We are the national air-sports federation, publicly funded, and will tender for training and league craft for our regional clubs.
We need a four-inch FPV racing quadcopter, flown from its own camera picture and delivered without battery or hand-held radio.

1. Quantity: 1,500 a year, at about 500 euros each including the video equipment.
2. Power: our six-cell packs of 22.2 V, 1,050 mAh and 183 g, with XT60 plugs and 20 mm straps.
3. Thrust: 11 N from each rotor at full throttle.
4. Size: within 275 mm wide and 230 mm long over the turning propellers, and 85 mm high with the antenna but without the pack. Mass: at most 340 g without the pack.
5. Video: our standard digital set. The camera is 20 mm wide, with two M2 holes 6 mm apart on each side. The transmitter is 32.5 x 30.5 x 14.5 mm, draws 12 W and has four M1.6 holes on a 25.5 mm square. Pilots must be able to set the camera anywhere from 15 to 35 degrees upward.
6. An action camera plate with four M2 holes, 27 x 17.5 mm apart, must fit on top.
7. Common catalogue replacements must fit: propellers with a 5 mm bore, motors with M2 screws on circles of 12 to 16 mm, and control boards on a 20 mm square.
8. Crashes are routine. A volunteer must be able to replace a broken rotor support with hex keys and no soldering, from as few kinds of spare as possible.
9. It flies in dry weather and in sports halls. At rest, only soft material may touch the floor.
10. The maker is a light-engineering and electronics shop. Our grant requires it to build the motors and circuit boards itself; catalogue components may go into them. It has no carbon-fibre sheet, and its moulds must open in one straight pull.

# The design

**What full throttle does to 482 grams**

I plan for 299 g dry. With the 183 g pack that makes 482 g, or 4.7 N. Four rotors at 11 N give 44 N, about nine times the weight. At that acceleration the pack pushes on its deck with 0.183 kg x 91 m/s² = 17 N, so the deck is sized for 18 N. Each rotor support carries 11 N at its tip.

**Why the rotors stand wider than they are long**

A square layout is the obvious start. At the 230 mm length limit, 101.6 mm propellers can stand 128 mm apart. That leaves 27 mm between the left and right discs, and the video transmitter is 30.5 mm wide and reaches blade height. So I spread the rotors sideways, to 145.5 mm across and 106 mm fore and aft. The discs now leave 43.9 mm for the body and clear each other by 4.4 mm front to rear.

**Boards in the middle, video behind**

The transmitter could sit on top of the two control boards. Their screws end 17.7 mm above the deck. The transmitter with its receiver adds about 20 mm, which would lift the antenna past 85 mm and the pack with it. It goes in a rear bay instead, with the camera in front.

The rear bay sets the height between the plates: transmitter 14.5, foam tape 1, receiver 1 and socket 2.9 mm make 19.4 mm. Six turned aluminium posts of 20.5 mm hold the plates apart.

**Four arms, one shape**

A one-piece frame has fewer joints, but one broken corner scraps it. Separate arms answer the repair need. Each is a flat beam clamped between a long middle plate and a small brace plate below. A post's M3 screw passes through the root, and one branch of the root shares a side screw with the next arm, which stops it from swinging. Because the arm is flat, two of the four are simply turned over, so one spare fits every corner.

**Cheap sheet, and what it costs in a crash**

The price aim and the lack of carbon fibre decide the material: phenolic laminate, routed, 5 mm for arms and 2 mm for plates. The frame holds about 40 cm³ of sheet. Aluminium would weigh about 112 g against 56 g, and push the craft past 340 g. Glass-epoxy is stronger, but dearer and about 19 g heavier.

The weakest section is at the post hole, where about 5.1 mm of width remains. Full thrust gives 11 x 61.8 / (5.1 x 5² / 6) = 32 MPa, against roughly 120 MPa at break. With a stiffness of about 7 GPa the tip rises some 1.4 mm.

A single full thrust stays below breaking, but the hole's notch and fatigue have still to be worked out. Hard landings are not safe. An arm breaks at about 41 N and 5 mm of bend, having absorbed 0.1 J. A drop from 1 m brings 4.7 J.

**Motors built round a bought stator**

For 11 N through a 101.6 mm disc, ideal power is 259 W. With blades about 72% efficient the shaft needs 360 W. At 36,500 rpm that is 0.094 N m, or 24 A at 3.9 mN m per ampere. The motor gives 0.109 N m at its 28 A limit and 0.058 N m lasting at 15 A. At 2,450 rpm per volt that speed takes 14.9 V, which leaves 7 V for resistance and a sagging pack.

The propeller sits straight on the rotor, as a gear would add mass and parts for no need. The wound stator, 22 mm across and 5 mm high, is bought, as are 14 magnets and two 3 x 7 x 3 mm bearings per motor. The shop turns the rest: an aluminium base and bell, a mild-steel flux ring and a hardened stainless shaft. The bell's seat is serrated and drives the propeller directly, so the thin journal carries no drive torque. An O-ring under the lower bearing takes out end float.

Propellers are bought. Moulding them would need two tools, one per hand, for a part that every catalogue sells.

**Sixty amperes through one plug**

Four motors at 15 A make 60 A, exactly the XT60's nominal rating. At 4 x 28 A it carries 112 A for up to 34 s, when the pack is empty; uncooled, the 14 AWG leads warm by some 14 K a second. The speed controller limits all four motors from one current measurement. It has four bridges of 40 V transistors, a 470 µF capacitor and a 26 V suppressor. Both boards sit in silicone grommets on the 20 mm square, so catalogue boards fit.

**A camera that keeps its angle**

Two milled aluminium cheeks stand 23 mm apart, which leaves 1.5 mm on each side of the camera for a soft TPU damper. On each side one M2 screw is the pivot. The other runs in a curved slot in the damper that stops it at 10 and 40 degrees. Tightening the screws squeezes the damper and holds the angle by friction.

**Soft parts from straight-pull moulds**

TPU cups over the arm ends form the feet. The arm's end is not symmetrical and a sole cannot be turned over, so the feet need two hands and two moulds. Steel bushes carry the motor screws' force past the soft floor, and the heads stay 0.5 mm above the sole. The antenna holder slides over the tail posts. Its slanted bore cannot be drawn from the mould, so it is drilled.

**Wires along the arms**

Three 1.8 mm leads run along each arm in a sleeve, pass outside the post and reach pads at the board's edge. A glued sleeve would need a tube of adhesive at every arm change, so double-sided tape holds it instead. A spare arm comes with a strip on each face, under a liner, as it may lie either way up. Two 14 AWG leads drop from the battery plug and pass either side of the capacitor. The video harness runs over the transmitter and plugs in from behind.

**Putting it together and getting back in**

1. Build the motors and press the nuts into the plates.
2. Clamp the arms between middle plate and brace, and fit the posts.
3. Add feet, bushes and motors; thread on the sleeves, tape them to the arms and solder the leads to the speed controller.
4. Fit the transmitter, flight controller, receiver, camera cage and tail.
5. Close the top plate, then fit the propellers.

The top plate lifts off after six M3 and four M2 screws. To change an arm, six screws release the brace and three release the motor. The leads stay soldered; the sleeve is peeled off the old arm and pressed onto the tape of the new one. The brace frees all four arms at once, so the others need holding.

**Check against the brief**

The model that follows does not yet have the changes called for below, which hold up its release.

- Volume and price: not costed; this must be done before release, video set included. Phenolic sheet, one arm shape, bought propellers and stators, and simple moulds serve the price.
- Pack, plug and straps: the pack plugs in and 23.4 mm slots take its straps, but the plug's rating is missed, with 112 A on 60 A. The speed controller must limit full throttle to a time worked out from the heating of plug and leads.
- 11 N per rotor: to be tested; the torque suffices on paper, but only in bursts, as 24 A is above the motor's lasting 15 A.
- Size: met, at 247 x 208 mm and about 73 mm high.
- Mass: met, at 299 g.
- Video set and tilt: met, 10 to 40 degrees. The 12 W take 1 A at 12 V, the full rating of regulator and plug contact, so their heating must be checked. At 28 degrees the lens hood stands 4 mm ahead of the cheeks, so a head-on hit reaches it first; the cheeks must be lengthened past it.
- Action camera plate: missed. The four holes fit, but the battery plug stands 7 mm high in the middle of them, so a flat plate needs an opening for it and the pack's plug. The plug must move from the top plate to a short lead anchored to the frame; a route clear of the propellers has to be worked out.
- Catalogue replacements: met, with M5 studs and three screws per motor in slots for 12 to 16 mm circles.
- Arm change: met, with hex keys, no soldering and one spare for every corner. The spare arm brings the tape for the sleeve with it.
- Soft contact: met at rest, as the soles lie 1 mm below the brace.
- Maker's limits: met for sheet and moulds. Whether the bought receiver and wound stators count as catalogue components must be asked of the federation; if not, the shop must build them.

Weak spots still open: arms will break in hard landings, so they need a tougher sheet or section, for a drop height to be agreed with the federation. The speed controller relies on flight air, so its temperature at full current must be measured. The bearing preload is about 10 N, so full thrust can lift the shaft off its upper bearing; the O-ring must press with more than 11 N, and this needs a running test.

design.py (build123d, millimetres) builds the pieces and their assembly, and ends with product, the parts list, where each made piece names the folder of its shop programs. Its other words: bodies: what moves as one, the first standing still; joins: how the copies of a body hold; joints: a tree, each at 0 in the pose drawn; holds_by: the pair that keeps a setting, or hand, or load; stops: copies that meet at the end of a range; cables: drawn only; order: each copy with the way it comes from, and how far; show: about six seconds of the product at work; carries: the load of its use; yearly: how many are made in a year; spec: the ratings, loads, sizes and flows of such a product; drives: what moves each axis; tools: tool points with their payload; balances: it walks, flies, swims or balances; tolerances: datums, sizes and fits that matter, by piece. Part 1 of 2:

FILE: design.py
"""Four-inch camera quadcopter for a six-cell pack. x to the right, y to the nose, z up."""
import functools
from math import atan2, cos, degrees, hypot, radians, sin, tan

from build123d import *


# ---- Frame
MOTOR_X, MOTOR_Y = 72.75, 53
PLATE_T, ARM_T, POST_H = 2, 5, 20.5
BRACE_Z = 1
ARM_Z = BRACE_Z + PLATE_T
MID_Z = ARM_Z + ARM_T
DECK_Z = MID_Z + PLATE_T
TOP_Z = DECK_Z + POST_H
ROOF_Z = TOP_Z + PLATE_T
QUARTERS = [(1, 1), (-1, 1), (-1, -1), (1, -1)]  # front right, front left, rear left, rear right
SIDES = (1, -1)
POST_XY, TAIL_X, TAIL_Y, SIDE_X = 20.3, 16, -64, 20
POST_D, POST_THREAD = 5, 8
ARM_POSTS = [(sx * POST_XY, sy * POST_XY) for sx, sy in QUARTERS]
TAIL_POSTS = [(s * TAIL_X, TAIL_Y) for s in SIDES]
SIDE_SCREWS = [(s * SIDE_X, 0) for s in SIDES]
M3_CLEAR, M2_CLEAR, M16_CLEAR, M3_CORE, M2_CORE, M16_CORE = 3.2, 2.2, 1.8, 2.5, 1.6, 1.25
SINK_D = 5.8  # DIN 7991 M3 heads are 5.7 to 6 across
M3_NUT_HOLE, M2_NUT_HOLE, NUT_KNURL, NUT_SHANK, M3_NUT_H, M2_NUT_H = 4.2, 3.2, 0.15, 1.9, 1.2, 1.6
STACK_PITCH, VIDEO_PITCH = 20, 25.5  # the standard 20 x 20 and 25.5 x 25.5 board patterns
FRONT_BAY_Y, REAR_BAY_Y = 35, -42.3
MOUNT_X, MOUNT_YS = 13.5, (47.5, 30)  # action camera mount; the front pair holds the cage
CAGE_YS = (65.2, 57.3)

# Outlines: x, y and corner radius. Plates give their right half, from nose to tail.
TOP_EDGE = [(0, 49.9, 30), (11, 52, 3), (17.1, 52, 1), (18.4, 38.5, 50), (25.5, 20.6, 7), (23, 10, 25), (23, -10, 25),
            (25.6, -20.3, 9), (20, -38, 65), (20.2, -57, 30), (21.1, -70, 4.6), (8, -66.1, 20)]
STRAP_L, STRAP_W, STRAP_X, STRAP_Y = 23.4, 3.3, 15.2, 17.7
TAIL_SLOT = [(11, -26, 1.1), (17.6, -26, 1.1), (15, -38, 40), (14.3, -50.5, 1.6), (11, -50.5, 1.6)]
VENT_L, VENT_W, VENT_YS = 13.6, 1.6, (-51, -54, -57)
WINDOW_H, WINDOW_Y = 7.3, -42.2
CHEVRON = [(0, -25.3, 1.6), (6.6, -33.2, 0.8), (5.3, -34.3, 0.8), (0, -28, 0.6)]
CHEVRON_HOLE_Y = -32.3
MID_EDGE = [(0, 67.4, 40), (10, 68.2, 5), (15.6, 68.2, 1.2), (17.4, 69.2, 0.6), (18, 49, 120), (23, 27, 12),
            (25.8, 20.3, 6), (22.6, 10, 14), (26, 0, 8), (22.6, -10, 14), (25.8, -20.3, 6), (20.5, -35, 40), (20.9, -55, 40),
            (22.3, -71.8, 5.6), (7, -67.5, 25)]
MID_WINDOWS = [[(10, 59, 1.1), (10, 51, 1.1), (0, 41, 1.1)], [(0, 29.4, 1.1), (6.2, 23.8, 1.1)],
               [(12.5, -26.5, 1.1), (0, -36, 1.1)], [(0, -47.6, 1.1), (14.6, -61.5, 1.6)]]
MID_SIDE_WINDOWS = [[(13.6, 43.4, 1.1), (17.8, 24.8, 1.1), (7, 36, 1.1)], [(17.8, -27, 1.1), (14.8, -50.6, 1.1), (6, -41.5, 1.1)]]
BRACE_EDGE = [(0, 19.2, 42), (25.8, 27.2, 5), (23.6, 10, 20), (25.4, 0, 12)]
ACCESS_XY, ACCESS_L, ACCESS_W = 11.1, 8.8, 5.8

# ---- Arm, foot and wire cover. u runs outward from the motor's axis, v across.
ARM_ANGLE = degrees(atan2(MOTOR_Y - POST_XY, MOTOR_X - POST_XY))
ARM_L = hypot(MOTOR_X - POST_XY, MOTOR_Y - POST_XY)
ARM_END = [(-9, -2.6, 6), (21.2, -20.8, 3.2), (7.4, 0, 3.3), (21.2, 20.8, 3.2), (-2.2, 6.8, 2.4), (-6.6, 10.6, 2.6), (-11.3, 2.6, 4)]
ARM_ROOT = [(17.6, 23.5, 8), (12, 17.5, 8), (0.05, 17.5, 0.5), (0.05, 13.2, 0.5), (15.5, 13.2, 4), (15.5, 0.05, 0.5),
            (24.3, 0.05, 0.5), (22.6, 10, 14), (24.4, 18, 3)]
MOTOR_PCD, MOTOR_PCD_MAX = 12, 16  # standard M2 motor patterns
MOTOR_SCREW_ANGLES = (-45, 45, 135)
ARM_CENTRE_D = 4
FOOT_WALL, FOOT_U, FOOT_RECESS, FOOT_RECESS_W = 1.8, -12.3, 1.9, 5.6  # the screw heads lie 0.5 above the sole
BUSH_D, BUSH_L, BUSH_FLANGE_D, BUSH_FLANGE_T = 4.2, 1.2, 5.4, 0.3  # the flange squeezes the foot's floor by 0.2
DRAFT, SHUT_OFF = 1, 3  # faces at which a mould's core shuts on its cavity lean further
LEAD_D = 1.8  # 20 AWG silicone wire
COVER_U, COVER_L, COVER_WALL = -32.3, 24, 0.35
COVER_TAPE_W, COVER_TAPE_T = 3, 0.2  # spare arms carry a strip on each face

# ---- Motor 2205; heights from its mounting face
BASE_T, LUG_D, BASE_HUB_D = 3, 4.4, 11
COLUMN_D, COLUMN_FOOT_D, COLUMN_H, COLUMN_BORE = 9, 9.8, 10.3, 6.2
BEARING_BORE, BEARING_D, BEARING_W, INNER_RING_D, BALL_D = 3, 7, 3, 4.3, 1  # 683
BEARING_ZS, BEARING_PRESS, BEARING_PLAY = (2, COLUMN_H - BEARING_W), 0.01, 0.01
BEARING_SEAT, JOURNAL_D = BEARING_D - BEARING_PRESS, BEARING_BORE  # N7 seats; the h5 journal pushes through by hand
SEAT_BAND, LENGTH_BAND = (-0.009, 0.006), 0.02  # N7 about the seat as drawn; plus or minus on the two lengths that set the preload
PRELOAD_CORD, PRELOAD_SQUEEZE = 1, 0.25  # an O-ring 3 x 1 under the lower bearing loads both bearings with about 10 N
SHAFT_END = BEARING_ZS[0] - PRELOAD_CORD + PRELOAD_SQUEEZE
STATOR_D, STATOR_H, STATOR_Z, TEETH = 22, 5, 5.9, 12
YOKE_D, TOOTH_W, SHOE_T, SLOT_GAP, COIL_HEAD = 11.4, 1.7, 0.8, 1.4, 1.2
AIR_GAP, POLES, MAGNET_T, MAGNET_H, MAGNET_ARC = 0.2, 14, 0.9, 6, 20
GLUE_PLAY = 0.04
BELL_D, SKIRT_Z, SKIRT_BORE, BELL_TOP, BELL_EDGE_R = 28, 4.9, 26.8, 13.7, 2.5
SKIRT_TAPER, SKIRT_LEAD_IN = 0.2, 0.2
RING_BORE = STATOR_D + 2 * (AIR_GAP + MAGNET_T)
RING_Z, RING_H = 5.3, 6
HUB_D, HUB_Z, HUB_CHAMFER, WEB_Z, WEB_D = 10.5, RING_Z + RING_H, 0.15, 12.6, 23.6
POCKET_Z, POCKET_D, POCKET_PLAY, POCKET_CORNER = STATOR_Z + MAGNET_H, 26.5, 0.04, 1.05  # each magnet ends in a pocket of the bell
SEAT_D, SEAT_Z, BELL_BORE = 11, 14.3, 5.5
SERRATIONS, SERRATION_H = 18, 0.2  # grooves in the propeller's seat
SPOKES, SPOKE_W, SPOKE_R0, SPOKE_R1, SPOKE_CORNER = 18, 0.8, 6.5, 11.7, 0.8
SHAFT_D, SHAFT_TOP, SHAFT_THREAD, SHAFT_PRESS = 5, 27.5, 8, 0.01
SHOULDER_D, COLLAR_D, COLLAR_T, COLLAR_IN = 4.2, 7, 1.6, 1  # the collar is knurled up to 7.15 and cuts its own teeth in the hub
COLLAR_TOP = HUB_Z + COLLAR_IN
SHAFT_HOLLOW_D, SHAFT_HOLLOW_L = 2, 8
END_SCREW, END_THREAD, END_DRILL = 1.6, 3.5, 4.5
WASHER_T = 0.3
PROP_FLANGE_D, PROP_FLANGE_T = 11, 1

# ---- Propeller 4 x 3 inch, three blades
PROP_HUB_D, PROP_HUB_H, PROP_BORE, BLADES = 11, 6.7, 5.1, 3
BLADE_TAIL = 0.25  # thickness of the trailing edge
# radius, leading edge y and z, trailing edge y and z, thickness, camber
BLADE = [(3.4, 3, 5.6, -3, 1.3, 3.1, 0), (6, 3.7, 5.9, -3.7, 1, 2.6, 0.2), (9, 4.7, 6.2, -4.6, 0.8, 2.1, 0.4),
         (13, 5.7, 6.4, -5.5, 0.7, 1.8, 0.6), (18, 6.4, 6.4, -5.8, 0.7, 1.6, 0.7), (24, 6.5, 5.9, -5.5, 0.8, 1.45, 0.7),
         (30, 6, 5.2, -4.9, 1.1, 1.3, 0.6), (36, 5.2, 4.6, -4.4, 1.3, 1.1, 0.5), (42, 4.1, 3.8, -4, 1.4, 0.9, 0.4),
         (46, 3.3, 3.3, -3.8, 1.5, 0.75, 0.3), (48.5, 2.5, 3, -3.7, 1.5, 0.65, 0.2), (50, 1.3, 2.7, -3.6, 1.5, 0.55, 0.1),
         (50.7, -0.8, 2.2, -3.4, 1.6, 0.45, 0)]
PROP_ANGLES = (31, 33, 83, -5)

# ---- Camera cage; outlines in y and z
CHEEK_X, CHEEK_T, CHEEK_CHAMFER, CHEEK_THREAD, CHEEK_DRILL = 11.5, 4, 0.3, 4.8, 6
CHEEK_TAIL_Z = 25.5
CHEEK_EDGE = [(54, DECK_Z, 0.5), (69.8, DECK_Z, 1.55), (69.8, MID_Z, 0.4), (75, MID_Z, 5), (82, 17, 14), (82, 32.4, 12), (70, 41.2, 14),
              (59.9, 41.2, 2.3), (59.9, 35.5, 3), (56.9, ROOF_Z, 3), (53.5, ROOF_Z, 0.4), (53.5, TOP_Z, 1.55), (44.5, TOP_Z, 0.5),
              (44.5, CHEEK_TAIL_Z, 2), (58, CHEEK_TAIL_Z, 4), (58, 20.5, 2), (54, 17.5, 3)]
CHEEK_SLOT = ((65.8, 37.2), (71, 35.9), 3.2)
BAR_Y, BAR_Z, BAR_D, BAR_THREAD, BAR_DRILL = 62.2, 38.8, 4, 5, 6.5
PIVOT_Y, PIVOT_Z = 70.5, 26.5
TILT, TILT_MIN, TILT_MAX = 28, 10, 40
TILT_MID = (TILT_MIN + TILT_MAX) / 2
DAMPER_W, DAMPER_STRAIGHT, DAMPER_LIP, DAMPER_T, DAMPER_PLUG = 10.4, 4, 1.2, 1.5, 1.5  # as fitted
DAMPER_GRIP, DAMPER_SQUEEZE = 0.3, 0.2  # moulded so much wider than the window, and thicker in flange and plug
DAMPER_H = DAMPER_T + DAMPER_PLUG + 2 * DAMPER_SQUEEZE
CAMERA_W, CAMERA_H, CAMERA_BACK, CAMERA_FRONT, CAMERA_CAP = 20, 19.5, -6.3, 6.2, 2.7
CAMERA_HOLE_PITCH, CAMERA_THREAD = 6, 2.5
CAMERA_FACET, CAMERA_SEAM_Y, FILTER_GRIPS = 2.6, 2.6, 36
CAMERA_LEAD, CAMERA_BOOT_D, CAMERA_BOOT_L = (-8, 2), 2.8, 1.2  # x and z of the fixed lead's boot
LENS_D, LENS_Y, GLASS_D, HOOD_W, HOOD_Y = 19.8, 9.7, 16.6, 8.4, 12.2

# ---- Electrics
BOARD_T, GROMMET_SHORT, GROMMET_LONG, GROMMET_D, GROMMET_HOLE = 1.6, 1.8, 3, 4.4, 3
ESC_Z = DECK_Z + M2_NUT_H + GROMMET_SHORT
FC_Z = ESC_Z + BOARD_T + 2 * GROMMET_LONG
ESC_TOP, FC_TOP = ESC_Z + BOARD_T, FC_Z + BOARD_T
ESC_EDGE = [(6, 26, 1), (8.5, 23.5, 1), (12, 23.5, 1), (12, 17.5, 1), (17, 17.5, 1), (22.4, 15, 1), (22.4, -15, 1), (17, -17.5, 1)]
FC_W, FC_L = 27, 30.5
PHASE_X, PHASE_YS, PHASE_HOLE = 20.6, (12.5, 7.5, 2.5), 1.5
SUPPLY_X, SUPPLY_Y, SUPPLY_HOLE = 9, 20, 2.8  # the stack plug slides out between these pads
SOCKET_D, SOCKET_H, PLUG_L, PLUG_IN, PLUG_H, PLUG_GRIP = 4.25, 2.9, 5, 3, 1.9, 0.04  # JST SH, 1 mm pitch
ESC_SOCKET_Y, FC_SOCKET_Y = 13, 14.6
USB_X, USB_W, USB_H, USB_L = 14.4, 8.94, 3.26, 7.35  # USB-C receptacle
XT_Y, XT_L, XT_W, XT_UP, XT_DOWN, XT_PITCH, XT_SCREW_X, XT_FLANGE_T, XT_CUP = 36.5, 15.7, 8.3, 7, 6.5, 7.2, 10.5, 3, 2.5  # XT60
XT_PLAY = 0.25
CUP_D, PACK_LEAD_D, PACK_BEND_R, PACK_SPLAY = 4, 3.2, 8, 35  # fine-strand 14 AWG silicone wire; it swings out and so many degrees aft
PIN_SLEEVE_WALL, PIN_SLEEVE_ARC = 0.3, 25
CAP_D, CAP_L, CAP_FRONT, CAP_PITCH, CAP_LEAD_D, CAP_LEAD_L = 10, 16, 54, 5, 0.6, 16
CAP_Z, CAP_BACK = ESC_TOP + CAP_LEAD_D / 2, CAP_FRONT - CAP_L
CAP_SLEEVE_D, CAP_SLEEVE_L = 1.2, 11.5
BED_EDGE, BED_H = [(0, 41, 0.5), (4.2, 45.2, 0.5), (4.2, 38.5, 0.5)], 3
TAPE_T, TAPE_L, TAPE_W, TAPE_X = 1, 16, 4, 5.3  # the video harness runs between the two strips
VIDEO_W, VIDEO_L, VIDEO_H, VIDEO_THREAD = 30.5, 32.5, 14.5, 2.5
VIDEO_BACK, VIDEO_TOP = REAR_BAY_Y - VIDEO_L / 2, DECK_Z + VIDEO_H
VIDEO_PLUG_Z = 12.5
CAMERA_PLUG_AT, CAMERA_PLUG_W, CAMERA_PLUG_L, CAMERA_PLUG_H, CAMERA_PLUG_IN = (-9.3, -37), 3, 8, 3.2, 0.8
COAX_D, COAX_POST_D, COAX_POST_H, COAX_PLUG_D, COAX_PLUG_H, COAX_PLUG_L = 1.1, 2, 1.3, 2.8, 2.2, 3  # U.FL
VIDEO_COAX, RX_COAX = [(s * 9, -52) for s in SIDES], (5.8, -45.5)
RX_W, RX_L, RX_T, RX_Y = 15, 19, 1, -38.5
RX_Z = VIDEO_TOP + TAPE_T
AERIAL_Y, AERIAL_Z, AERIAL_D, AERIAL_L, AERIAL_HUB_D, AERIAL_STEM = -69.2, 13, 2.4, 40, 3.6, 3  # the control link's dipole
HOOK_X, HOOK_W, HOOK_WALL, HOOK_H, HOOK_BARB, NOTCH_W, NOTCH_H, NOTCH_R = 10, 4, 1.3, 5.5, 0.3, 1.6, 3.5, 0.7
ANTENNA_Y, ANTENNA_LEAN, STALK_D, STALK_IN, STALK_L, HEAD_D, HEAD_L = -69, 32, 3.6, 9.5, 29.5, 16.4, 16.5
SLEEVE_D, HOLDER_WEB_T, HOLDER_BOSS_H, STALK_GRIP, STALK_BARB = 7.4, 2, 9, 0.3, 0.2
HOLDER_BOSS = [(4.2, -60.5, 1.5), (4.2, -67.5, 4), (2.9, -72.6, 2.4)]


def corners(points):
    """A face from corners (x, y, radius)."""
    with BuildSketch(mode=Mode.PRIVATE) as shape:
        with BuildLine():
            FilletPolyline([p[:2] for p in points], radius=[p[2] for p in points], close=True)
        make_face()
    face = shape.face()
    return face if face.normal_at().Z > 0 else -face


def mirrored(points):
    return [(-x, y, r) for x, y, r in reversed(points) if x]


def both_halves(half):
    return corners(half + mirrored(half))


def square(pitch, y=0):
    return [(sx * pitch / 2, y + sy * pitch / 2) for sx, sy in QUARTERS]


def polar(radius, angle):
    return radius * cos(radians(angle)), radius * sin(radians(angle))


def on_arm(u, v):
    """Where a point of the front right arm lies in the frame."""
    c, s = polar(1, ARM_ANGLE)
    return MOTOR_X + u * c - v * s, MOTOR_Y + u * s + v * c


def turned(points):
    """A section to revolve about z, from (radius, height) points."""
    return Plane.XZ * Face(Wire.make_polygon(points))


UP = (Align.CENTER, Align.CENTER, Align.MIN)
DOWN = (Align.CENTER, Align.CENTER, Align.MAX)


def xt60_outline(grow=0.0):
    x, y = XT_L / 2 + grow, XT_W / 2 + grow
    return corners([(x, y, 0.6 + grow), (2.6 - x, y, 2), (-x, y - 2.6, 2), (-x, 2.6 - y, 2), (2.6 - x, -y, 2), (x, -y, 0.6 + grow)])


def make_top_plate():
    with BuildPart() as plate:
        with BuildSketch():
            add(both_halves(TOP_EDGE))
            with Locations((0, STRAP_Y), (0, -STRAP_Y)):
                SlotOverall(STRAP_L, STRAP_W, mode=Mode.SUBTRACT)
            with Locations((STRAP_X, 0), (-STRAP_X, 0)):
                SlotOverall(STRAP_L, STRAP_W, rotation=90, mode=Mode.SUBTRACT)
            add([corners(TAIL_SLOT), corners(mirrored(TAIL_SLOT))], mode=Mode.SUBTRACT)
            add(Pos(0, XT_Y) * xt60_outline(XT_PLAY), mode=Mode.SUBTRACT)
            add(both_halves(CHEVRON), mode=Mode.SUBTRACT)
            with Locations((0, WINDOW_Y)):
                SlotOverall(VENT_L, WINDOW_H, mode=Mode.SUBTRACT)
            with Locations([(0, y) for y in VENT_YS]):
                SlotOverall(VENT_L, VENT_W, mode=Mode.SUBTRACT)
        extrude(amount=PLATE_T)
        with Locations(Plane.XY.offset(PLATE_T)):
            with Locations(ARM_POSTS + TAIL_POSTS):
                CounterSinkHole(M3_CLEAR / 2, SINK_D / 2, counter_sink_angle=90)
            with Locations([(s * x, y) for s in SIDES for x, y in ((MOUNT_X, MOUNT_YS[0]), (XT_SCREW_X, XT_Y))]):
                Hole(M2_CLEAR / 2)
            with Locations([(s * MOUNT_X, MOUNT_YS[1]) for s in SIDES]):
                Hole(M2_NUT_HOLE / 2)
            with Locations((0, CHEVRON_HOLE_Y)):
                Hole(M16_CLEAR / 2)
    return plate.part


def make_middle_plate():
    with BuildPart() as plate:
        with BuildSketch():
            add(both_halves(MID_EDGE))
            add([both_halves(window) for window in MID_WINDOWS], mode=Mode.SUBTRACT)
            add([corners(side) for window in MID_SIDE_WINDOWS for side in (window, mirrored(window))], mode=Mode.SUBTRACT)
        extrude(amount=PLATE_T)
        with Locations(ARM_POSTS + TAIL_POSTS):
            Hole(M3_CLEAR / 2)
        with Locations(SIDE_SCREWS):
            Hole(M3_NUT_HOLE / 2)
        with Locations(square(STACK_PITCH)):
            Hole(M2_NUT_HOLE / 2)
        with Locations([p for y in (FRONT_BAY_Y, REAR_BAY_Y) for p in square(STACK_PITCH, y)] + square(VIDEO_PITCH, FRONT_BAY_Y)):
            Hole(M2_CLEAR / 2)
        with Locations([(s * MOUNT_X, y) for s in SIDES for y in CAGE_YS]):
            Hole(M2_CLEAR / 2)
        with Locations(square(VIDEO_PITCH, REAR_BAY_Y)):
            Hole(M16_CLEAR / 2)
    return plate.part


def make_brace_plate():
    """Lies under the arms, countersinks down; the four ovals reach the stack screws."""
    with BuildPart() as plate:
        with BuildSketch():
            add(both_halves(BRACE_EDGE + [(x, -y, r) for x, y, r in reversed(BRACE_EDGE) if y]))
            with PolarLocations(hypot(ACCESS_XY, ACCESS_XY), 4, 45):
                SlotOverall(ACCESS_L, ACCESS_W, mode=Mode.SUBTRACT)
        extrude(amount=PLATE_T)
        with Locations(Plane.XY.offset(PLATE_T)):
            with Locations(ARM_POSTS + SIDE_SCREWS):
                CounterSinkHole(M3_CLEAR / 2, SINK_D / 2, counter_sink_angle=90)
    return plate.part


ARM_PLACE = Location((MOTOR_X, MOTOR_Y, 0), ARM_ANGLE)


def arm_outline():
    """In u and v."""
    root = [(*tuple((ARM_PLACE.inverse() * Pos(x, y)).position)[:2], r) for x, y, r in ARM_ROOT]
    return corners(ARM_END + root)


def motor_slots(width):
    with BuildSketch(mode=Mode.PRIVATE) as slots:
        for angle in MOTOR_SCREW_ANGLES:
            with Locations(polar((MOTOR_PCD + MOTOR_PCD_MAX) / 4, angle)):
                SlotCenterToCenter((MOTOR_PCD_MAX - MOTOR_PCD) / 2, width, rotation=angle)
    return slots.sketch


def make_arm():
    """One shape for all four corners: two of them lie turned over."""
    with BuildPart() as arm:
        with BuildSketch():
            add(arm_outline())
            add(motor_slots(M2_CLEAR), mode=Mode.SUBTRACT)
            with Locations(ARM_PLACE.inverse() * Pos(SIDE_X, 0)):
                Circle(M3_CLEAR / 2, mode=Mode.SUBTRACT)  # half of the side screw's hole
        extrude(amount=ARM_T)
        Hole(ARM_CENTRE_D / 2)
        with Locations((-ARM_L, 0)):
            Hole(M3_CLEAR / 2)
    return arm.part


# ---- Turned frame parts
def make_post():
    with BuildPart() as post:
        Cylinder(POST_D / 2, POST_H, align=UP)
        chamfer(post.edges().filter_by(GeomType.CIRCLE), 0.2)
        Hole(M3_CORE / 2)
        with Locations((0, 0, POST_THREAD / 2), (0, 0, POST_H - POST_THREAD / 2)):
            Cylinder(3 / 2, POST_THREAD, mode=Mode.SUBTRACT)
    return post.part


def tapped(d, core, thread, drilled):
    """A blind tapped hole that runs from the origin toward -z, with the drill's point."""
    with BuildPart(mode=Mode.PRIVATE) as hole:
        revolve(turned([(0, 0), (d / 2, 0), (d / 2, -thread), (core / 2, -thread), (core / 2, -drilled), (0, -drilled - 0.3 * core)]), Axis.Z)
    return hole.part


def make_cross_bar():
    with BuildPart() as bar:
        Cylinder(BAR_D / 2, 2 * CHEEK_X)
        chamfer(bar.edges().filter_by(GeomType.CIRCLE), 0.2)
        with Locations(Pos(0, 0, CHEEK_X), Pos(0, 0, -CHEEK_X) * Rot(180, 0, 0)):
            add(tapped(2, M2_CORE, BAR_THREAD, BAR_DRILL), mode=Mode.SUBTRACT)
    return bar.part


# ---- Camera cage
def damper_outline(grow=0.0):
    """About the pivot, with the locking screw's side toward -y."""
    with BuildSketch(mode=Mode.PRIVATE) as outline:
        with Locations((0, -DAMPER_STRAIGHT / 2)):
            SlotCenterToCenter(DAMPER_STRAIGHT, DAMPER_W + 2 * grow, rotation=90)
    return outline.face()


def cheek_profile():
    """x is the frame's y, y the frame's z."""
    (x0, y0), (x1, y1), width = CHEEK_SLOT
    with BuildSketch(mode=Mode.PRIVATE) as profile:
        add(corners(CHEEK_EDGE))
        add(Location((PIVOT_Y, PIVOT_Z, 0), TILT_MID) * damper_outline(), mode=Mode.SUBTRACT)
        SlotCenterPoint(((x0 + x1) / 2, (y0 + y1) / 2), (x1, y1), width, mode=Mode.SUBTRACT)
    return profile.face()


def make_cheek():
    with BuildPart() as cheek:
        extrude(cheek_profile(), CHEEK_T / 2, both=True)
        chamfer(cheek.edges().group_by(Axis.Z)[0] + cheek.edges().group_by(Axis.Z)[-1], CHEEK_CHAMFER)
        with Locations((BAR_Y, BAR_Z)):
            Hole(M2_CLEAR / 2)
        with Locations([Pos(y, DECK_Z) * Rot(90, 0, 0) for y in CAGE_YS]):
            add(tapped(2, M2_CORE, CHEEK_THREAD, CHEEK_DRILL), mode=Mode.SUBTRACT)
        with Locations(Pos(MOUNT_YS[0], TOP_Z) * Rot(-90, 0, 0)):
            Cylinder(1, TOP_Z - CHEEK_TAIL_Z, align=DOWN, mode=Mode.SUBTRACT)
    return cheek.part


def make_damper():
    """The flange lies between camera and cheek, the plug in the cheek's window; the curved slot limits the tilt."""
    swing = TILT_MAX - TILT_MIN - 2 * degrees((M2_CLEAR - 2) / 2 / CAMERA_HOLE_PITCH)
    with BuildPart() as damper:
        extrude(damper_outline(DAMPER_LIP), DAMPER_T + DAMPER_SQUEEZE, taper=DRAFT)
        extrude(damper_outline(DAMPER_GRIP / 2), DAMPER_H, taper=DRAFT)
        with BuildSketch():
            Circle(M2_CLEAR / 2)
            with BuildLine(mode=Mode.PRIVATE) as path:
                CenterArc((0, 0), CAMERA_HOLE_PITCH, -90 - swing / 2, swing)
            SlotArc(path.edge(), M2_CLEAR)
        extrude(amount=DAMPER_H, mode=Mode.SUBTRACT)
    return damper.part


def make_camera():
    """About its pivot, looking along +y. 20 mm wide, two M2 holes a side; the lens carries a clip-on filter with two tabs."""
    with BuildPart() as camera:
        with BuildSketch(Plane.XZ.offset(-CAMERA_FRONT)):
            chamfer(Rectangle(CAMERA_W, CAMERA_H).vertices(), CAMERA_FACET)
        extrude(amount=CAMERA_FRONT - CAMERA_BACK)
        chamfer(camera.edges().group_by(Axis.Y)[0] + camera.edges().group_by(Axis.Y)[-1], 0.4)
        with BuildSketch(Plane.XZ.offset(-CAMERA_SEAM_Y)) as seam:
            chamfer(Rectangle(CAMERA_W - 0.4, CAMERA_H - 0.4).vertices(), CAMERA_FACET)
            add(Rectangle(CAMERA_W + 1, CAMERA_H + 1, mode=Mode.PRIVATE) - seam.face(), mode=Mode.REPLACE)
        extrude(amount=0.25, mode=Mode.SUBTRACT)
        with BuildSketch(Plane.XZ.offset(-CAMERA_BACK)):
            with Locations(CAMERA_LEAD):
                Circle(CAMERA_BOOT_D / 2)
        extrude(amount=CAMERA_BOOT_L)
        with BuildSketch(Plane.XZ.offset(-CAMERA_BACK)):
            RectangleRounded(14, 13, 2)
        extrude(amount=CAMERA_CAP, taper=8)
        rim = LENS_D / 2
        with BuildSketch():
            Polygon((0, CAMERA_FRONT), (rim - 1, CAMERA_FRONT), (rim - 1, CAMERA_FRONT + 0.6), (rim, CAMERA_FRONT + 0.6), (rim, LENS_Y - 1.6),
                    (rim - 0.3, LENS_Y - 1.3), (rim, LENS_Y - 1), (rim, LENS_Y - 0.4), (rim - 0.4, LENS_Y), (GLASS_D / 2, LENS_Y),
                    (GLASS_D / 2, LENS_Y - 1), (0, LENS_Y - 1), align=None)
        revolve(axis=Axis.Y)
        with BuildSketch(Plane.XZ.offset(0.4 - LENS_Y)):
            with PolarLocations(rim, FILTER_GRIPS, 180 / FILTER_GRIPS):
                Rectangle(0.4, 0.6)
        extrude(amount=1, mode=Mode.SUBTRACT)
        for side, root in ((1, CAMERA_FRONT - 1), (-1, 0.5)):
            with BuildPart(mode=Mode.PRIVATE) as tab:
                with BuildSketch():
                    add(both_halves([(HOOD_W / 2 - 0.3, HOOD_Y, 1), (HOOD_W / 2 + 0.3, LENS_Y - 1, 2), (1.8, root, 1.5)]))
                extrude(amount=side * LENS_D)
                with BuildSketch(Plane.XZ):
                    Circle(rim + (0.3 if side > 0 else 0.8))
                    Circle(rim - 1.1, mode=Mode.SUBTRACT)
                extrude(amount=LENS_D, both=True, mode=Mode.INTERSECT)
            add(tab.part)
        with Locations([Pos(s * CAMERA_W / 2, 0, z) * Rot(0, s * 90, 0) for s in SIDES for z in (0, -CAMERA_HOLE_PITCH)]):
            Cylinder(1, CAMERA_THREAD, align=DOWN, mode=Mode.SUBTRACT)
    return camera.part


def make_lens():
    with BuildPart() as lens:
        with BuildSketch():
            with BuildLine():
                Polyline((0, LENS_Y + 0.2), (0, LENS_Y - 1), (GLASS_D / 2, LENS_Y - 1), (GLASS_D / 2, LENS_Y - 0.4), (5.5, LENS_Y - 0.4))
                TangentArc((0, LENS_Y + 0.2), (5.5, LENS_Y - 0.4), tangent=(1, 0))
            make_face()
        revolve(axis=Axis.Y)
    return lens.part


# ---- Moulded frame parts
FOOT_FLOOR = ARM_Z
FOOT_H = FOOT_FLOOR + ARM_T


def foot_pocket():
    """The room for the arm's end, open toward the frame."""
    stub = [(FOOT_U - 6, v, 0.5) for v in (ARM_END[-1][1] + 0.2, ARM_END[0][1] - 0.2)]
    with BuildPart(mode=Mode.PRIVATE) as pocket:
        extrude(Pos(0, 0, FOOT_FLOOR) * corners(ARM_END + stub), ARM_T, taper=-DRAFT / 2)
    return pocket.part


def foot_blank():
    with BuildPart(mode=Mode.PRIVATE) as blank:
        with BuildSketch(Plane.XY.offset(FOOT_H)):
            add(arm_outline())
            offset(amount=FOOT_WALL)
            with Locations((FOOT_U, 0)):
                Rectangle(ARM_L, ARM_L, align=(Align.MIN, Align.CENTER), mode=Mode.INTERSECT)
        extrude(amount=-FOOT_H, taper=DRAFT)
        split(bisect_by=Plane((FOOT_U, 0, FOOT_H), z_dir=(1, 0, tan(radians(SHUT_OFF)))))  # the open end leans
    return blank.part


def make_foot_a():
    """Front right and rear left: a soft cup round the arm's end, held by the bushes on the motor screws."""
    with BuildPart() as foot:
        add(foot_blank())
        add(foot_pocket(), mode=Mode.SUBTRACT)
        extrude(motor_slots(BUSH_D), FOOT_FLOOR, mode=Mode.SUBTRACT)
        extrude(motor_slots(FOOT_RECESS_W), FOOT_RECESS, mode=Mode.SUBTRACT)
    return foot.part


def make_foot_b():
    with BuildPart() as foot:
        add(mirror(make_foot_a(), Plane.XZ, mode=Mode.PRIVATE))
    return foot.part


def make_foot_bush():
    """Carries a motor screw's force through the soft foot to the arm, whose underside lies at z = 0."""
    with BuildPart() as bush:
        Cylinder(BUSH_D / 2, BUSH_L, align=DOWN)
        with Locations((0, 0, -BUSH_L)):
            Cylinder(BUSH_FLANGE_D / 2, BUSH_FLANGE_T, align=UP)
        Hole(M2_CLEAR / 2)
    return bush.part


def make_wire_cover():
    """Shrunk flat round the three motor leads; double-sided tape holds it on the arm."""
    with BuildPart() as cover:
        with BuildSketch(Plane.YZ):
            with Locations((0, COVER_WALL + LEAD_D / 2)):
                SlotCenterToCenter(2 * LEAD_D, LEAD_D + 2 * COVER_WALL)
                SlotCenterToCenter(2 * LEAD_D, LEAD_D, mode=Mode.SUBTRACT)
        extrude(amount=COVER_L / 2, both=True)
    return cover.part


def make_cover_tape():
    with BuildPart() as tape:
        Box(COVER_L, COVER_TAPE_W, COVER_TAPE_T, align=UP)
    return tape.part


STALK_PLACE = Pos(0, ANTENNA_Y - TAIL_Y, POST_H) * Rot(ANTENNA_LEAN, 0, 0)
WEB_Y = (HOLDER_WEB_T - SLEEVE_D) / 2 + 0.3


def holder_body():
    """Two sleeves that slide over the tail posts, a web, the boss for the stalk and two lugs for the aerial."""
    with BuildPart(mode=Mode.PRIVATE) as holder:
        with BuildSketch(Plane.XY.offset(POST_H)):
            with Locations([(x, 0) for x, _ in TAIL_POSTS]):
                Circle(SLEEVE_D / 2)
        extrude(amount=-POST_H, taper=DRAFT * 0.6)  # below the top plate
        with BuildSketch(Plane.XY.offset(POST_H)):
            with Locations((0, WEB_Y)):
                Rectangle(2 * TAIL_X, HOLDER_WEB_T)
        extrude(amount=-POST_H, taper=DRAFT)
        extrude(Pos(0, -TAIL_Y, POST_H) * both_halves(HOLDER_BOSS), -HOLDER_BOSS_H, taper=DRAFT)
        extrude(hook_outlines(), -HOOK_H, taper=SHUT_OFF)
    return holder.part


def hook_outlines():
    with BuildSketch(Plane.XY.offset(HOOK_H), mode=Mode.PRIVATE) as hooks:
        with Locations([(s * HOOK_X, WEB_Y) for s in SIDES]):
            Rectangle(HOOK_W, WEB_Y + TAIL_Y - AERIAL_Y + AERIAL_D / 2 + HOOK_WALL, align=(Align.CENTER, Align.MAX))
    return hooks.sketch


def aerial_seats():
    """The aerial snaps down into them."""
    throat, mouth = AERIAL_D / 2 - HOOK_BARB, DECK_Z + HOOK_H - AERIAL_Z
    with BuildPart(mode=Mode.PRIVATE) as room:
        for s in SIDES:
            with BuildSketch(Plane.YZ.offset(s * HOOK_X)):
                with Locations((AERIAL_Y - TAIL_Y, AERIAL_Z - DECK_Z)):
                    Circle(AERIAL_D / 2)
                    Polygon((-throat, 0), (throat, 0), (throat, AERIAL_D / 2), (AERIAL_D / 2, mouth), (-AERIAL_D / 2, mouth), (-throat, AERIAL_D / 2), align=None)
            extrude(amount=HOOK_W / 2, both=True)
    return room.part


def lead_notch():
    """Lets the aerial's lead through the web; it runs out on both sides, and widens upward."""
    with BuildPart(mode=Mode.PRIVATE) as notch:
        with BuildSketch(Plane.XY.offset(POST_H - NOTCH_H)):
            with Locations((RX_COAX[0] + NOTCH_W / 2, WEB_Y)):
                Rectangle(NOTCH_W, HOLDER_WEB_T + NOTCH_W)
        extrude(amount=NOTCH_H, taper=-SHUT_OFF)
        fillet(notch.edges().group_by(Axis.Z)[0].filter_by(Axis.Y), NOTCH_R)
    return notch.part


def make_antenna_holder():
    with BuildPart() as holder:
        add(holder_body())
        add([aerial_seats(), lead_notch()], mode=Mode.SUBTRACT)
        with Locations([(x, 0) for x, _ in TAIL_POSTS]):
            Hole(POST_D / 2)
        with Locations(STALK_PLACE):
            Hole((STALK_D - STALK_GRIP) / 2, STALK_IN + 3)
    return holder.part


# ---- Motor
def base_outline():
    with BuildSketch(mode=Mode.PRIVATE) as cross:
        Circle(BASE_HUB_D / 2)
        for angle in (45, -45):
            SlotCenterToCenter(MOTOR_PCD, LUG_D, rotation=angle)
        fillet([v for v in cross.vertices() if abs(hypot(v.X, v.Y) - BASE_HUB_D / 2) < 0.01 and min(abs(v.X), abs(v.Y)) > 0.01], 1.6)
    return cross.face()


def make_motor_base():
    """Four M2 lugs on the standard 12 mm circle, and a column with a bearing seat at each end."""
    with BuildPart() as base:
        extrude(base_outline(), BASE_T)
        Cylinder(COLUMN_FOOT_D / 2, STATOR_Z, align=UP)
        Cylinder(COLUMN_D / 2, COLUMN_H, align=UP)
        chamfer(base.edges().group_by(Axis.Z)[-1], 0.3)
        seat, land, low, high = BEARING_SEAT / 2, COLUMN_BORE / 2, BEARING_ZS[0] + BEARING_W, BEARING_ZS[1]
        revolve(turned([(0, 0), (seat + 0.3, 0), (seat, 0.3), (seat, low), (land, low), (land, high), (seat, high), (seat, COLUMN_H - 0.3),
                        (seat + 0.3, COLUMN_H), (0, COLUMN_H)]), Axis.Z, mode=Mode.SUBTRACT)
        with PolarLocations(MOTOR_PCD / 2, 4, 45):
            Hole(1)
    return base.part


def stator_lamination():
    with BuildSketch(mode=Mode.PRIVATE) as sheet:
        Circle(STATOR_D / 2)
        Circle(STATOR_D / 2 - SHOE_T, mode=Mode.SUBTRACT)
        with PolarLocations(STATOR_D / 2, TEETH, 180 / TEETH):
            Rectangle(4 * SHOE_T, SLOT_GAP, mode=Mode.SUBTRACT)
        with PolarLocations(STATOR_D / 4, TEETH):
            Rectangle(STATOR_D / 2 - SHOE_T, TOOTH_W)
        Circle(YOKE_D / 2)
        Circle((COLUMN_D + GLUE_PLAY) / 2, mode=Mode.SUBTRACT)
    return Pos(0, 0, STATOR_Z) * sheet.face()


def make_stator_core():
    with BuildPart() as core:
        extrude(stator_lamination(), STATOR_H, dir=(0, 0, 1))
        chamfer([e for e in core.edges().filter_by(GeomType.CIRCLE) if e.radius < YOKE_D / 2 - 0.5], 0.2)
    return core.part


def make_stator_windings():
    """Twelve coils, joined below the yoke by the wires that run from tooth to tooth."""
    with BuildPart(mode=Mode.PRIVATE) as coil:
        for radius, width, head in ((YOKE_D / 2 + 0.1, 2.9, COIL_HEAD - 0.4), (STATOR_D / 2 - SHOE_T - 0.3, 4.4, COIL_HEAD)):
            with BuildSketch(Plane.YZ.offset(radius)):
                with Locations((0, STATOR_Z + STATOR_H / 2)):
                    RectangleRounded(width, STATOR_H + 2 * head, head + 0.2)
        loft()
        with Locations((0, 0, STATOR_Z)):
            Box(STATOR_D, TOOTH_W, STATOR_H, align=UP, mode=Mode.SUBTRACT)
    with BuildPart() as windings:
        with PolarLocations(0, TEETH):
            add(coil.part)
        with BuildSketch(Plane.XY.offset(STATOR_Z - 0.2)):
            Circle(YOKE_D / 2 + 0.7)
            Circle(YOKE_D / 2 - 0.5, mode=Mode.SUBTRACT)
        extrude(amount=-1)
    return windings.part


def bell_window():
    with BuildSketch(mode=Mode.PRIVATE) as window:
        Circle(SPOKE_R1)
        Circle(SPOKE_R0, mode=Mode.SUBTRACT)
        apex = SPOKE_W / 2 / sin(radians(180 / SPOKES))
        x, y = polar(BELL_D, 180 / SPOKES)
        Polygon((apex, 0), (apex + x, -y), (apex + x, y), align=None, mode=Mode.INTERSECT)
        fillet(window.vertices(), SPOKE_CORNER)
    return window.face()


def magnet_pocket():
    """About +x, open toward the axis."""
    with BuildSketch(mode=Mode.PRIVATE) as pocket:
        Circle(POCKET_D / 2)
        Circle(WEB_D / 2 - 2 * POCKET_CORNER, mode=Mode.SUBTRACT)
        apex = -POCKET_PLAY / sin(radians(MAGNET_ARC / 2))
        x, y = polar(BELL_D, MAGNET_ARC / 2)
        Polygon((apex, 0), (apex + x, -y), (apex + x, y), align=None, mode=Mode.INTERSECT)
        fillet(pocket.vertices(), POCKET_CORNER)
    return pocket.face()


def make_bell():
    """One-piece rotor cup: serrated propeller seat, eighteen spokes, a skirt for the flux ring, and teeth that space the magnets."""
    rim, bore, collar = BELL_D / 2, BELL_BORE / 2, COLLAR_D / 2
    with BuildPart() as bell:
        with BuildSketch(Plane.XZ) as section:
            Polygon((bore, COLLAR_TOP + HUB_CHAMFER), (bore + HUB_CHAMFER, COLLAR_TOP), (collar, COLLAR_TOP), (collar, HUB_Z + HUB_CHAMFER),
                    (collar + HUB_CHAMFER, HUB_Z), (HUB_D / 2, HUB_Z), (HUB_D / 2, WEB_Z), (WEB_D / 2, WEB_Z), (WEB_D / 2, HUB_Z),
                    (SKIRT_BORE / 2, HUB_Z), (SKIRT_BORE / 2, SKIRT_Z + SKIRT_LEAD_IN), (SKIRT_BORE / 2 + SKIRT_LEAD_IN, SKIRT_Z),
                    (rim - SKIRT_TAPER, SKIRT_Z), (rim, SKIRT_Z + 1), (rim, BELL_TOP), (SEAT_D / 2 + 0.6, BELL_TOP), (SEAT_D / 2, SEAT_Z), (bore, SEAT_Z), align=None)
            fillet(section.vertices().group_by(Axis.X)[-1].sort_by(Axis.Y)[-1], BELL_EDGE_R)
        revolve(axis=Axis.Z)
        with BuildSketch():
            with PolarLocations(0, SPOKES):
                add(bell_window())
        extrude(amount=SEAT_Z, mode=Mode.SUBTRACT)
        with BuildSketch():
            with PolarLocations(0, POLES):
                add(magnet_pocket())
        extrude(amount=POCKET_Z, mode=Mode.SUBTRACT)
        with BuildSketch(*[Plane.YZ.rotated((0, 0, k * 360 / SERRATIONS)).offset(bore - 1) for k in range(SERRATIONS)]):
            with Locations((0, SEAT_Z)):
                RegularPolygon(SERRATION_H, 4)
        extrude(amount=SEAT_D / 2 - bore + 2, mode=Mode.SUBTRACT)
    return bell.part


def make_flux_ring():
    """Its wall carries half of each magnet's flux, at under 1.7 T."""
    with BuildPart() as ring:
        Cylinder((SKIRT_BORE - GLUE_PLAY) / 2, RING_H, align=UP)
        Hole(RING_BORE / 2)
    return ring.part


def make_magnet():
    with BuildPart() as magnet:
        outer, inner = RING_BORE / 2, RING_BORE / 2 - MAGNET_T
        revolve(Rot(0, 0, -MAGNET_ARC / 2) * turned([(inner, STATOR_Z), (outer, STATOR_Z), (outer, POCKET_Z), (inner, POCKET_Z)]), Axis.Z, MAGNET_ARC)
    return magnet.part


def shaft_profile():
    """Radius and height from the lower end up: journal, shoulder, knurled collar, the pilot that centres the bell, the propeller's M5 stud."""
    low, journal, seat, stud = SHAFT_END, JOURNAL_D / 2, (BELL_BORE + SHAFT_PRESS) / 2, SHAFT_D / 2
    return [(journal - 0.2, low), (journal, low + 0.2), (journal, COLUMN_H), (SHOULDER_D / 2, COLUMN_H), (SHOULDER_D / 2, COLLAR_TOP - COLLAR_T),
            (COLLAR_D / 2, COLLAR_TOP - COLLAR_T), (COLLAR_D / 2, COLLAR_TOP), (seat, COLLAR_TOP), (seat, SEAT_Z - 0.35), (stud, SEAT_Z - 0.05),
            (stud, SHAFT_TOP - 0.5), (stud - 0.5, SHAFT_TOP)]


def make_motor_shaft():
    hollow = SHAFT_HOLLOW_D / 2
    with BuildPart() as shaft:
        revolve(turned([(0, SHAFT_END), *shaft_profile(), (hollow, SHAFT_TOP), (hollow, SHAFT_TOP - SHAFT_HOLLOW_L),
                        (0, SHAFT_TOP - SHAFT_HOLLOW_L - 0.3 * SHAFT_HOLLOW_D)]), Axis.Z)
        with Locations(Pos(0, 0, SHAFT_END) * Rot(180, 0, 0)):
            add(tapped(END_SCREW, M16_CORE, END_THREAD, END_DRILL), mode=Mode.SUBTRACT)
    return shaft.part


def make_outer_ring():
    with BuildPart() as ring:
        Cylinder(BEARING_D / 2, BEARING_W, align=UP)
        chamfer(ring.edges().filter_by(GeomType.CIRCLE), 0.1)
        Hole((INNER_RING_D + BEARING_PLAY) / 2)
        with Locations((0, 0, 0), (0, 0, BEARING_W)):
            Cylinder(BEARING_D / 2 - 0.55, 0.6, mode=Mode.SUBTRACT)  # the shields lie below the faces
        with Locations((0, 0, BEARING_W / 2)):
            Torus((BEARING_BORE + BEARING_D) / 4, BALL_D / 2)  # the row of balls
    return ring.part


def make_inner_ring():
    with BuildPart() as ring:
        Cylinder(INNER_RING_D / 2, BEARING_W, align=UP)
        Hole(BEARING_BORE / 2)
        chamfer(ring.edges().filter_by(GeomType.CIRCLE), 0.1)
        with Locations((0, 0, BEARING_W / 2)):
            Torus((BEARING_BORE + BEARING_D) / 4, (BALL_D + BEARING_PLAY) / 2, mode=Mode.SUBTRACT)
    return ring.part


def make_preload_ring():
    with BuildPart() as ring:
        Torus((BEARING_BORE + PRELOAD_CORD) / 2, PRELOAD_CORD / 2)
    return ring.part


# ---- Propellers
# Share of the chord and share of the thickness: a round nose, thickest at 0.3, running out to a thin tail
CHORD = [(0, 0), (0.02, 0.39), (0.1, 0.78), (0.3, 1), (0.55, 0.8), (0.8, 0.42), (1, 0)]


def mean_line(row, t):
    """y and z at the share t of the chord."""
    _, y0, z0, y1, z1, _, camber = row
    return y0 + (y1 - y0) * t, z0 + (z1 - z0) * t + 4 * camber * t * (1 - t)


def blade_line(row, side):
    """Points from leading to trailing edge on the upper face (1) or the lower face (-1)."""
    r, thick = row[0], row[5]
    return [Vector(r, *mean_line(row, t)) + (0, 0, side * (BLADE_TAIL * t + (thick - 0.3 * BLADE_TAIL) * full) / 2) for t, full in CHORD]


def blade_section(row):
    """One curve from the tail over the back, round the nose and along the face."""
    points = blade_line(row, 1)[::-1] + blade_line(row, -1)[1:]
    run = [t ** 0.5 for t, _ in CHORD]
    return Face(Wire([Edge.make_spline(points, parameters=[-u for u in run[::-1]] + run[1:]), Edge.make_line(points[-1], points[0])]))


@functools.cache
def make_blades():
    with BuildPart(mode=Mode.PRIVATE) as blade:
        loft([blade_section(row) for row in BLADE])
    return [Rot(0, 0, 360 * k / BLADES) * blade.part for k in range(BLADES)]


def make_propeller_ccw():
    with BuildPart(mode=Mode.PRIVATE) as propeller:
        Cylinder(PROP_HUB_D / 2, PROP_HUB_H, align=UP)
        add(make_blades())
        Hole(PROP_BORE / 2)  # the standard 5 mm propeller bore
    return propeller.part


def make_propeller_cw():
    with BuildPart() as propeller:
        add(mirror(make_propeller_ccw(), Plane.XZ, mode=Mode.PRIVATE))
    return propeller.part


# ---- Boards and what is soldered to them
def esc_outline():
    return both_halves(ESC_EDGE)


def fc_outline():
    return both_halves([(FC_W / 2, FC_L / 2, 2.5), (FC_W / 2, -FC_L / 2, 2.5)])


def board(outline):
    with BuildPart(mode=Mode.PRIVATE) as bare:
        extrude(outline, BOARD_T)
        with Locations(square(STACK_PITCH)):
            Hole(GROMMET_HOLE / 2)
    return bare.part


def make_speed_controller():
    with BuildPart() as controller:
        add(board(esc_outline()))
        with Locations([(sx * PHASE_X, sy * y) for sx, sy in QUARTERS for y in PHASE_YS]):
            Hole(PHASE_HOLE / 2)
        with Locations([(s * SUPPLY_X, SUPPLY_Y) for s in SIDES]):
            Hole(SUPPLY_HOLE / 2)
    return controller.part


def make_flight_controller():
    return board(fc_outline())


def make_grommet():
    """As fitted: the lock nut squeezes it from 7.2 to 6.4. The board's underside lies at z = 0."""
    with BuildPart() as grommet:
        flange, neck, low, high = GROMMET_D / 2, GROMMET_HOLE / 2, -GROMMET_SHORT, BOARD_T + GROMMET_LONG
        revolve(turned([(1, low), (flange - 0.3, low), (flange, -0.8), (flange, 0), (neck, 0), (neck, BOARD_T), (flange, BOARD_T), (flange, high), (1, high)]), Axis.Z)
    return grommet.part


def plug_shape(ways, grip=0.0):
    """About the middle of the socket's mouth, wires toward +y; the rib keys it."""
    with BuildPart(mode=Mode.PRIVATE) as plug:
        with Locations((0, PLUG_L / 2 - PLUG_IN)):
            Box(ways + 1 + grip, PLUG_L, PLUG_H + grip)
            with Locations((0, 0, PLUG_H / 2)):
                Box(1, PLUG_L, 0.4)
    return plug.part


def make_plug(ways):
    with BuildPart() as plug:
        add(plug_shape(ways, PLUG_GRIP))
        with Locations((0, PLUG_L - PLUG_IN - 0.5)):
            Box(ways + 2, 1, PLUG_H + 0.6)
    return plug.part


def make_socket(ways):
    with BuildPart() as socket:
        with Locations((0, -SOCKET_D / 2)):
            Box(ways + 2, SOCKET_D, SOCKET_H)
        add(plug_shape(ways), mode=Mode.SUBTRACT)
    return socket.part


def make_usb_socket():
    with BuildPart() as socket:
        with BuildSketch(Plane.YZ):
            RectangleRounded(USB_W, USB_H, 1.3)
        extrude(amount=-USB_L)
        with BuildSketch(Plane.YZ):
            RectangleRounded(USB_W - 0.6, USB_H - 0.7, 1)
            Rectangle(6.7, 0.7, mode=Mode.SUBTRACT)
        extrude(amount=-6.2, mode=Mode.SUBTRACT)
    return socket.part


def make_capacitor():
    """Its axis is y, the leads point to -y."""
    with BuildPart() as can:
        r = CAP_D / 2
        with BuildSketch() as section:
            Polygon((0, 0), (r, 0), (r, 1.8), (r - 0.4, 2.4), (r, 3), (r, CAP_L), (0, CAP_L), align=None)
            fillet([v for v in section.vertices() if v.X > r - 0.01 and v.Y in (0, CAP_L)], 0.6)
        revolve(axis=Axis.Y)
        with BuildSketch(Plane.XZ):
            with Locations([(s * CAP_PITCH / 2, 0) for s in SIDES]):
                Circle(CAP_LEAD_D / 2)
        extrude(amount=CAP_LEAD_L)
    return can.part


def make_lead_sleeve():
    with BuildPart() as sleeve:
        with BuildSketch(Plane.XZ):
            Circle(CAP_SLEEVE_D / 2)
            Circle(CAP_LEAD_D / 2, mode=Mode.SUBTRACT)
        extrude(amount=CAP_SLEEVE_L)
    return sleeve.part

def make_capacitor_bed():
    """A bead of flexible adhesive on the middle plate's web, with the can pressed into it."""
    with BuildPart() as bed:
        extrude(both_halves(BED_EDGE), BED_H)
        with Locations(Location((0, CAP_BACK, CAP_Z - DECK_Z), (90, 0, 0))):
            Cylinder(CAP_D / 2, CAP_L, align=DOWN, mode=Mode.SUBTRACT)
    return bed.part


def make_tape():
    with BuildPart() as tape:
        Box(TAPE_W, TAPE_L, TAPE_T, align=UP)
    return tape.part


def make_xt60_housing():
    """z = 0 is the top plate's underside; the flange has two M2 inserts."""
    with BuildPart() as housing:
        extrude(Pos(0, 0, -XT_DOWN) * xt60_outline(), XT_DOWN + PLATE_T + XT_UP)
        with BuildSketch():
            SlotCenterToCenter(2 * XT_SCREW_X, 6)
        extrude(amount=-XT_FLANGE_T)
        extrude(Pos(0, 0, PLATE_T - 0.5) * offset(xt60_outline(0.4), -1.2, mode=Mode.PRIVATE), XT_UP + 0.5, mode=Mode.SUBTRACT)
        with Locations([(s * XT_SCREW_X, 0) for s in SIDES]):
            Hole(1)
        with Locations([(s * XT_PITCH / 2, 0) for s in SIDES]):
            Hole(1.75)
    return housing.part


def make_xt60_pin():
    tip, cup = PLATE_T + XT_UP - 0.7, CUP_D / 2
    with BuildPart() as pin:
        revolve(turned([(0, -XT_DOWN), (1.5, -XT_DOWN), (1.5, -XT_DOWN - XT_CUP), (cup, -XT_DOWN - XT_CUP), (cup, -XT_DOWN), (1.75, -XT_DOWN + 0.01),
                        (1.75, tip - 0.8), (1.1, tip), (0, tip)]), Axis.Z)
        with Locations((0, 0, tip)):
            Box(4, 0.5, 5, align=DOWN, mode=Mode.SUBTRACT)
            Box(0.5, 4, 5, align=DOWN, mode=Mode.SUBTRACT)
    return pin.part


def make_pin_sleeve():
    """Shrunk over a solder cup, whose mouth lies at z = 0, and over the first of the lead, which bends toward +x."""
    with BuildPart() as sleeve:
        Cylinder(CUP_D / 2 + PIN_SLEEVE_WALL, XT_CUP, align=UP)
        Cylinder(CUP_D / 2 + PIN_SLEEVE_WALL, PIN_SLEEVE_WALL, align=DOWN)
        Cylinder((CUP_D - PLUG_GRIP) / 2, XT_CUP, align=UP, mode=Mode.SUBTRACT)
        for d, mode in ((PACK_LEAD_D + 2 * PIN_SLEEVE_WALL, Mode.ADD), (PACK_LEAD_D, Mode.SUBTRACT)):
            with BuildSketch():
                Circle(d / 2)
            revolve(axis=Axis((PACK_BEND_R, 0, 0), (0, -1, 0)), revolution_arc=PIN_SLEEVE_ARC, mode=mode)
    return sleeve.part


# ---- Video unit, receiver and antenna
def make_video_unit():
    """Four M1.6 holes on the standard 25.5 mm square. The harness plugs in at the back, camera and antenna on top."""
    with BuildPart() as unit:
        with BuildSketch():
            RectangleRounded(VIDEO_W, VIDEO_L, 2.5)
        extrude(amount=VIDEO_H)
        chamfer(unit.edges().group_by(Axis.Z)[0] + unit.edges().group_by(Axis.Z)[-1], 0.5)
        with BuildSketch(Plane.XY.offset(4)):
            RectangleRounded(VIDEO_W + 1, VIDEO_L + 1, 3)
            RectangleRounded(VIDEO_W - 0.6, VIDEO_L - 0.6, 2.2, mode=Mode.SUBTRACT)
        extrude(amount=0.4, mode=Mode.SUBTRACT)
        with Locations(square(VIDEO_PITCH)):
            Cylinder(0.8, VIDEO_THREAD, align=UP, mode=Mode.SUBTRACT)
        with BuildSketch(Plane.XY.offset(VIDEO_H)):
            with Locations(square(VIDEO_PITCH)):
                Circle(1.7)
                Circle(1.3, mode=Mode.SUBTRACT)
                RegularPolygon(0.6, 6)
            with Locations((VIDEO_W / 2 - 2, 2)):
                Rectangle(5, 0.5)
        extrude(amount=-0.6, mode=Mode.SUBTRACT)
        with Locations(Location((0, -VIDEO_L / 2, VIDEO_PLUG_Z - DECK_Z), 180)):
            add(plug_shape(6), mode=Mode.SUBTRACT)
        with Locations((0, -REAR_BAY_Y, VIDEO_H)):
            with Locations(CAMERA_PLUG_AT):
                Box(CAMERA_PLUG_W, CAMERA_PLUG_L, CAMERA_PLUG_IN, align=DOWN, mode=Mode.SUBTRACT)
            with Locations(VIDEO_COAX):
                Cylinder(COAX_POST_D / 2, COAX_POST_H, align=UP)
        with BuildSketch(Plane.YZ.offset(-VIDEO_W / 2)):
            with Locations((0, 8.5)):
                RectangleRounded(USB_W - 0.6, USB_H - 0.7, 1)  # its own USB-C port
        extrude(amount=6, mode=Mode.SUBTRACT)
    return unit.part


def make_camera_plug():
    with BuildPart() as plug:
        Box(CAMERA_PLUG_W + PLUG_GRIP, CAMERA_PLUG_L + PLUG_GRIP, CAMERA_PLUG_H, align=UP)
        chamfer(plug.edges().filter_by(Axis.Y).group_by(Axis.Z)[-1], 0.4)
    return plug.part


def make_coax_plug():
    """U.FL: it snaps down over its post; the lead leaves toward -y."""
    with BuildPart() as plug:
        Cylinder(COAX_PLUG_D / 2, COAX_PLUG_H, align=UP)
        with Locations((0, -COAX_PLUG_L / 2, COAX_POST_H)):
            Box(COAX_D + 0.4, COAX_PLUG_L, COAX_D + 0.4)
        Cylinder((COAX_POST_D - PLUG_GRIP) / 2, COAX_POST_H, align=UP, mode=Mode.SUBTRACT)
    return plug.part


def make_aerial():
    """A short dipole along x; its lead leaves the stem upward."""
    with BuildPart() as aerial:
        Cylinder(AERIAL_D / 2, AERIAL_L, rotation=(0, 90, 0))
        fillet(aerial.edges().filter_by(GeomType.CIRCLE), 0.6)
        Cylinder(AERIAL_HUB_D / 2, 2 * AERIAL_STEM, rotation=(0, 90, 0))
        Cylinder(AERIAL_D / 2, AERIAL_STEM, align=UP)
    return aerial.part


def make_receiver_board():
    with BuildPart() as receiver:
        with BuildSketch():
            RectangleRounded(RX_W, RX_L, 1)
        extrude(amount=RX_T)
        with Locations((RX_COAX[0], RX_COAX[1] - RX_Y, RX_T)):
            Cylinder(COAX_POST_D / 2, COAX_POST_H, align=UP)
    return receiver.part


def make_receiver_shield():
    with BuildPart() as shield:
        with Locations((0, -1, RX_T)):
            Box(RX_W - 1, 6.5, 1.4, align=UP)
        chamfer(shield.edges().group_by(Axis.Z)[-1], 0.3)
    return shield.part


def make_antenna():
    """Along z, from where the stalk leaves its holder; a barb at its foot bites into the holder."""
    stalk, head, top = STALK_D / 2, HEAD_D / 2, STALK_L + HEAD_L
    with BuildPart() as antenna:
        with BuildSketch(Plane.XZ) as section:
            with BuildLine():
                Polyline((head, STALK_L), (head - 0.2, top), (0, top), (0, -STALK_IN), (stalk - STALK_BARB, -STALK_IN),
                         (stalk + STALK_BARB, 2 - STALK_IN), (stalk, 2 - STALK_IN), (stalk, STALK_L - 5), (stalk + 0.8, STALK_L - 5))
                RadiusArc((stalk + 0.8, STALK_L - 5), (head, STALK_L), 6)
            make_face()
            fillet(section.vertices().group_by(Axis.Y)[-1].sort_by(Axis.X)[-1], 0.8)
        revolve(axis=Axis.Z)
        with Locations([(0, s * (head + 0.5), STALK_L + 1) for s in SIDES]):
            Cylinder(1.5, HEAD_L, align=UP, mode=Mode.SUBTRACT)
    return antenna.part


# ---- Fasteners
BUTTON = {1.6: (3, 1, 0.9), 2: (3.5, 1.3, 1.3), 3: (5.7, 1.65, 2)}  # thread: head diameter, head height, key
PITCH = {1.6: 0.35, 2: 0.4, 3: 0.5, 5: 0.8}


def make_button_screw(d, length):
    head, height, key = BUTTON[d]
    with BuildPart() as screw:
        with BuildSketch(Plane.XZ):
            with BuildLine():
                Polyline((0.65 * key, height), (0, height), (0, -length), (0.4 * d, -length), (d / 2, 0.1 * d - length), (d / 2, 0), (head / 2, 0), (head / 2, 0.25))
                RadiusArc((head / 2, 0.25), (0.65 * key, height), -0.55 * head)
            make_face()
        revolve(axis=Axis.Z)
        with BuildSketch(Plane.XY.offset(height)):
            RegularPolygon(key / 2, 6, major_radius=False)
        extrude(amount=-0.65 * height, mode=Mode.SUBTRACT)
    return screw.part


def make_sunk_screw(length):
    with BuildPart() as screw:
        revolve(turned([(0, 0), (SINK_D / 2, 0), (1.5, 1.5 - SINK_D / 2), (1.5, 0.3 - length), (1.2, -length), (0, -length)]), Axis.Z)
        with BuildSketch():
            RegularPolygon(1, 6, major_radius=False)
        extrude(amount=-1.2, mode=Mode.SUBTRACT)
    return screw.part


def make_lock_nut(d, flats, height, collar):
    with BuildPart() as nut:
        with BuildSketch():
            RegularPolygon(flats / 2, 6, major_radius=False)
        extrude(amount=height)
        bevel = 0.06 * flats
        revolve(turned([(0, 0), (flats / 2, 0), (0.58 * flats, bevel), (0.58 * flats, height - bevel), (flats / 2, height), (0, height)]), Axis.Z, mode=Mode.INTERSECT)
        with Locations((0, 0, height)):
            Cylinder(0.47 * flats, collar, align=UP)
        fillet(nut.edges().group_by(Axis.Z)[-1], 0.07 * flats)
        Hole(d / 2)
    return nut.part


def make_propeller_nut():
    with BuildPart() as nut:
        add(make_lock_nut(SHAFT_D, 8, 4.7, 1.5))
        flange = PROP_FLANGE_D / 2
        revolve(turned([(SHAFT_D / 2, 0), (flange, 0), (flange, PROP_FLANGE_T), (3.8, PROP_FLANGE_T + 0.6), (SHAFT_D / 2, PROP_FLANGE_T + 0.6)]), Axis.Z)
    return nut.part


def make_washer(bore, outside):
    with BuildPart() as washer:
        Cylinder(outside / 2, WASHER_T, align=UP)
        Hole(bore / 2)
    return washer.part
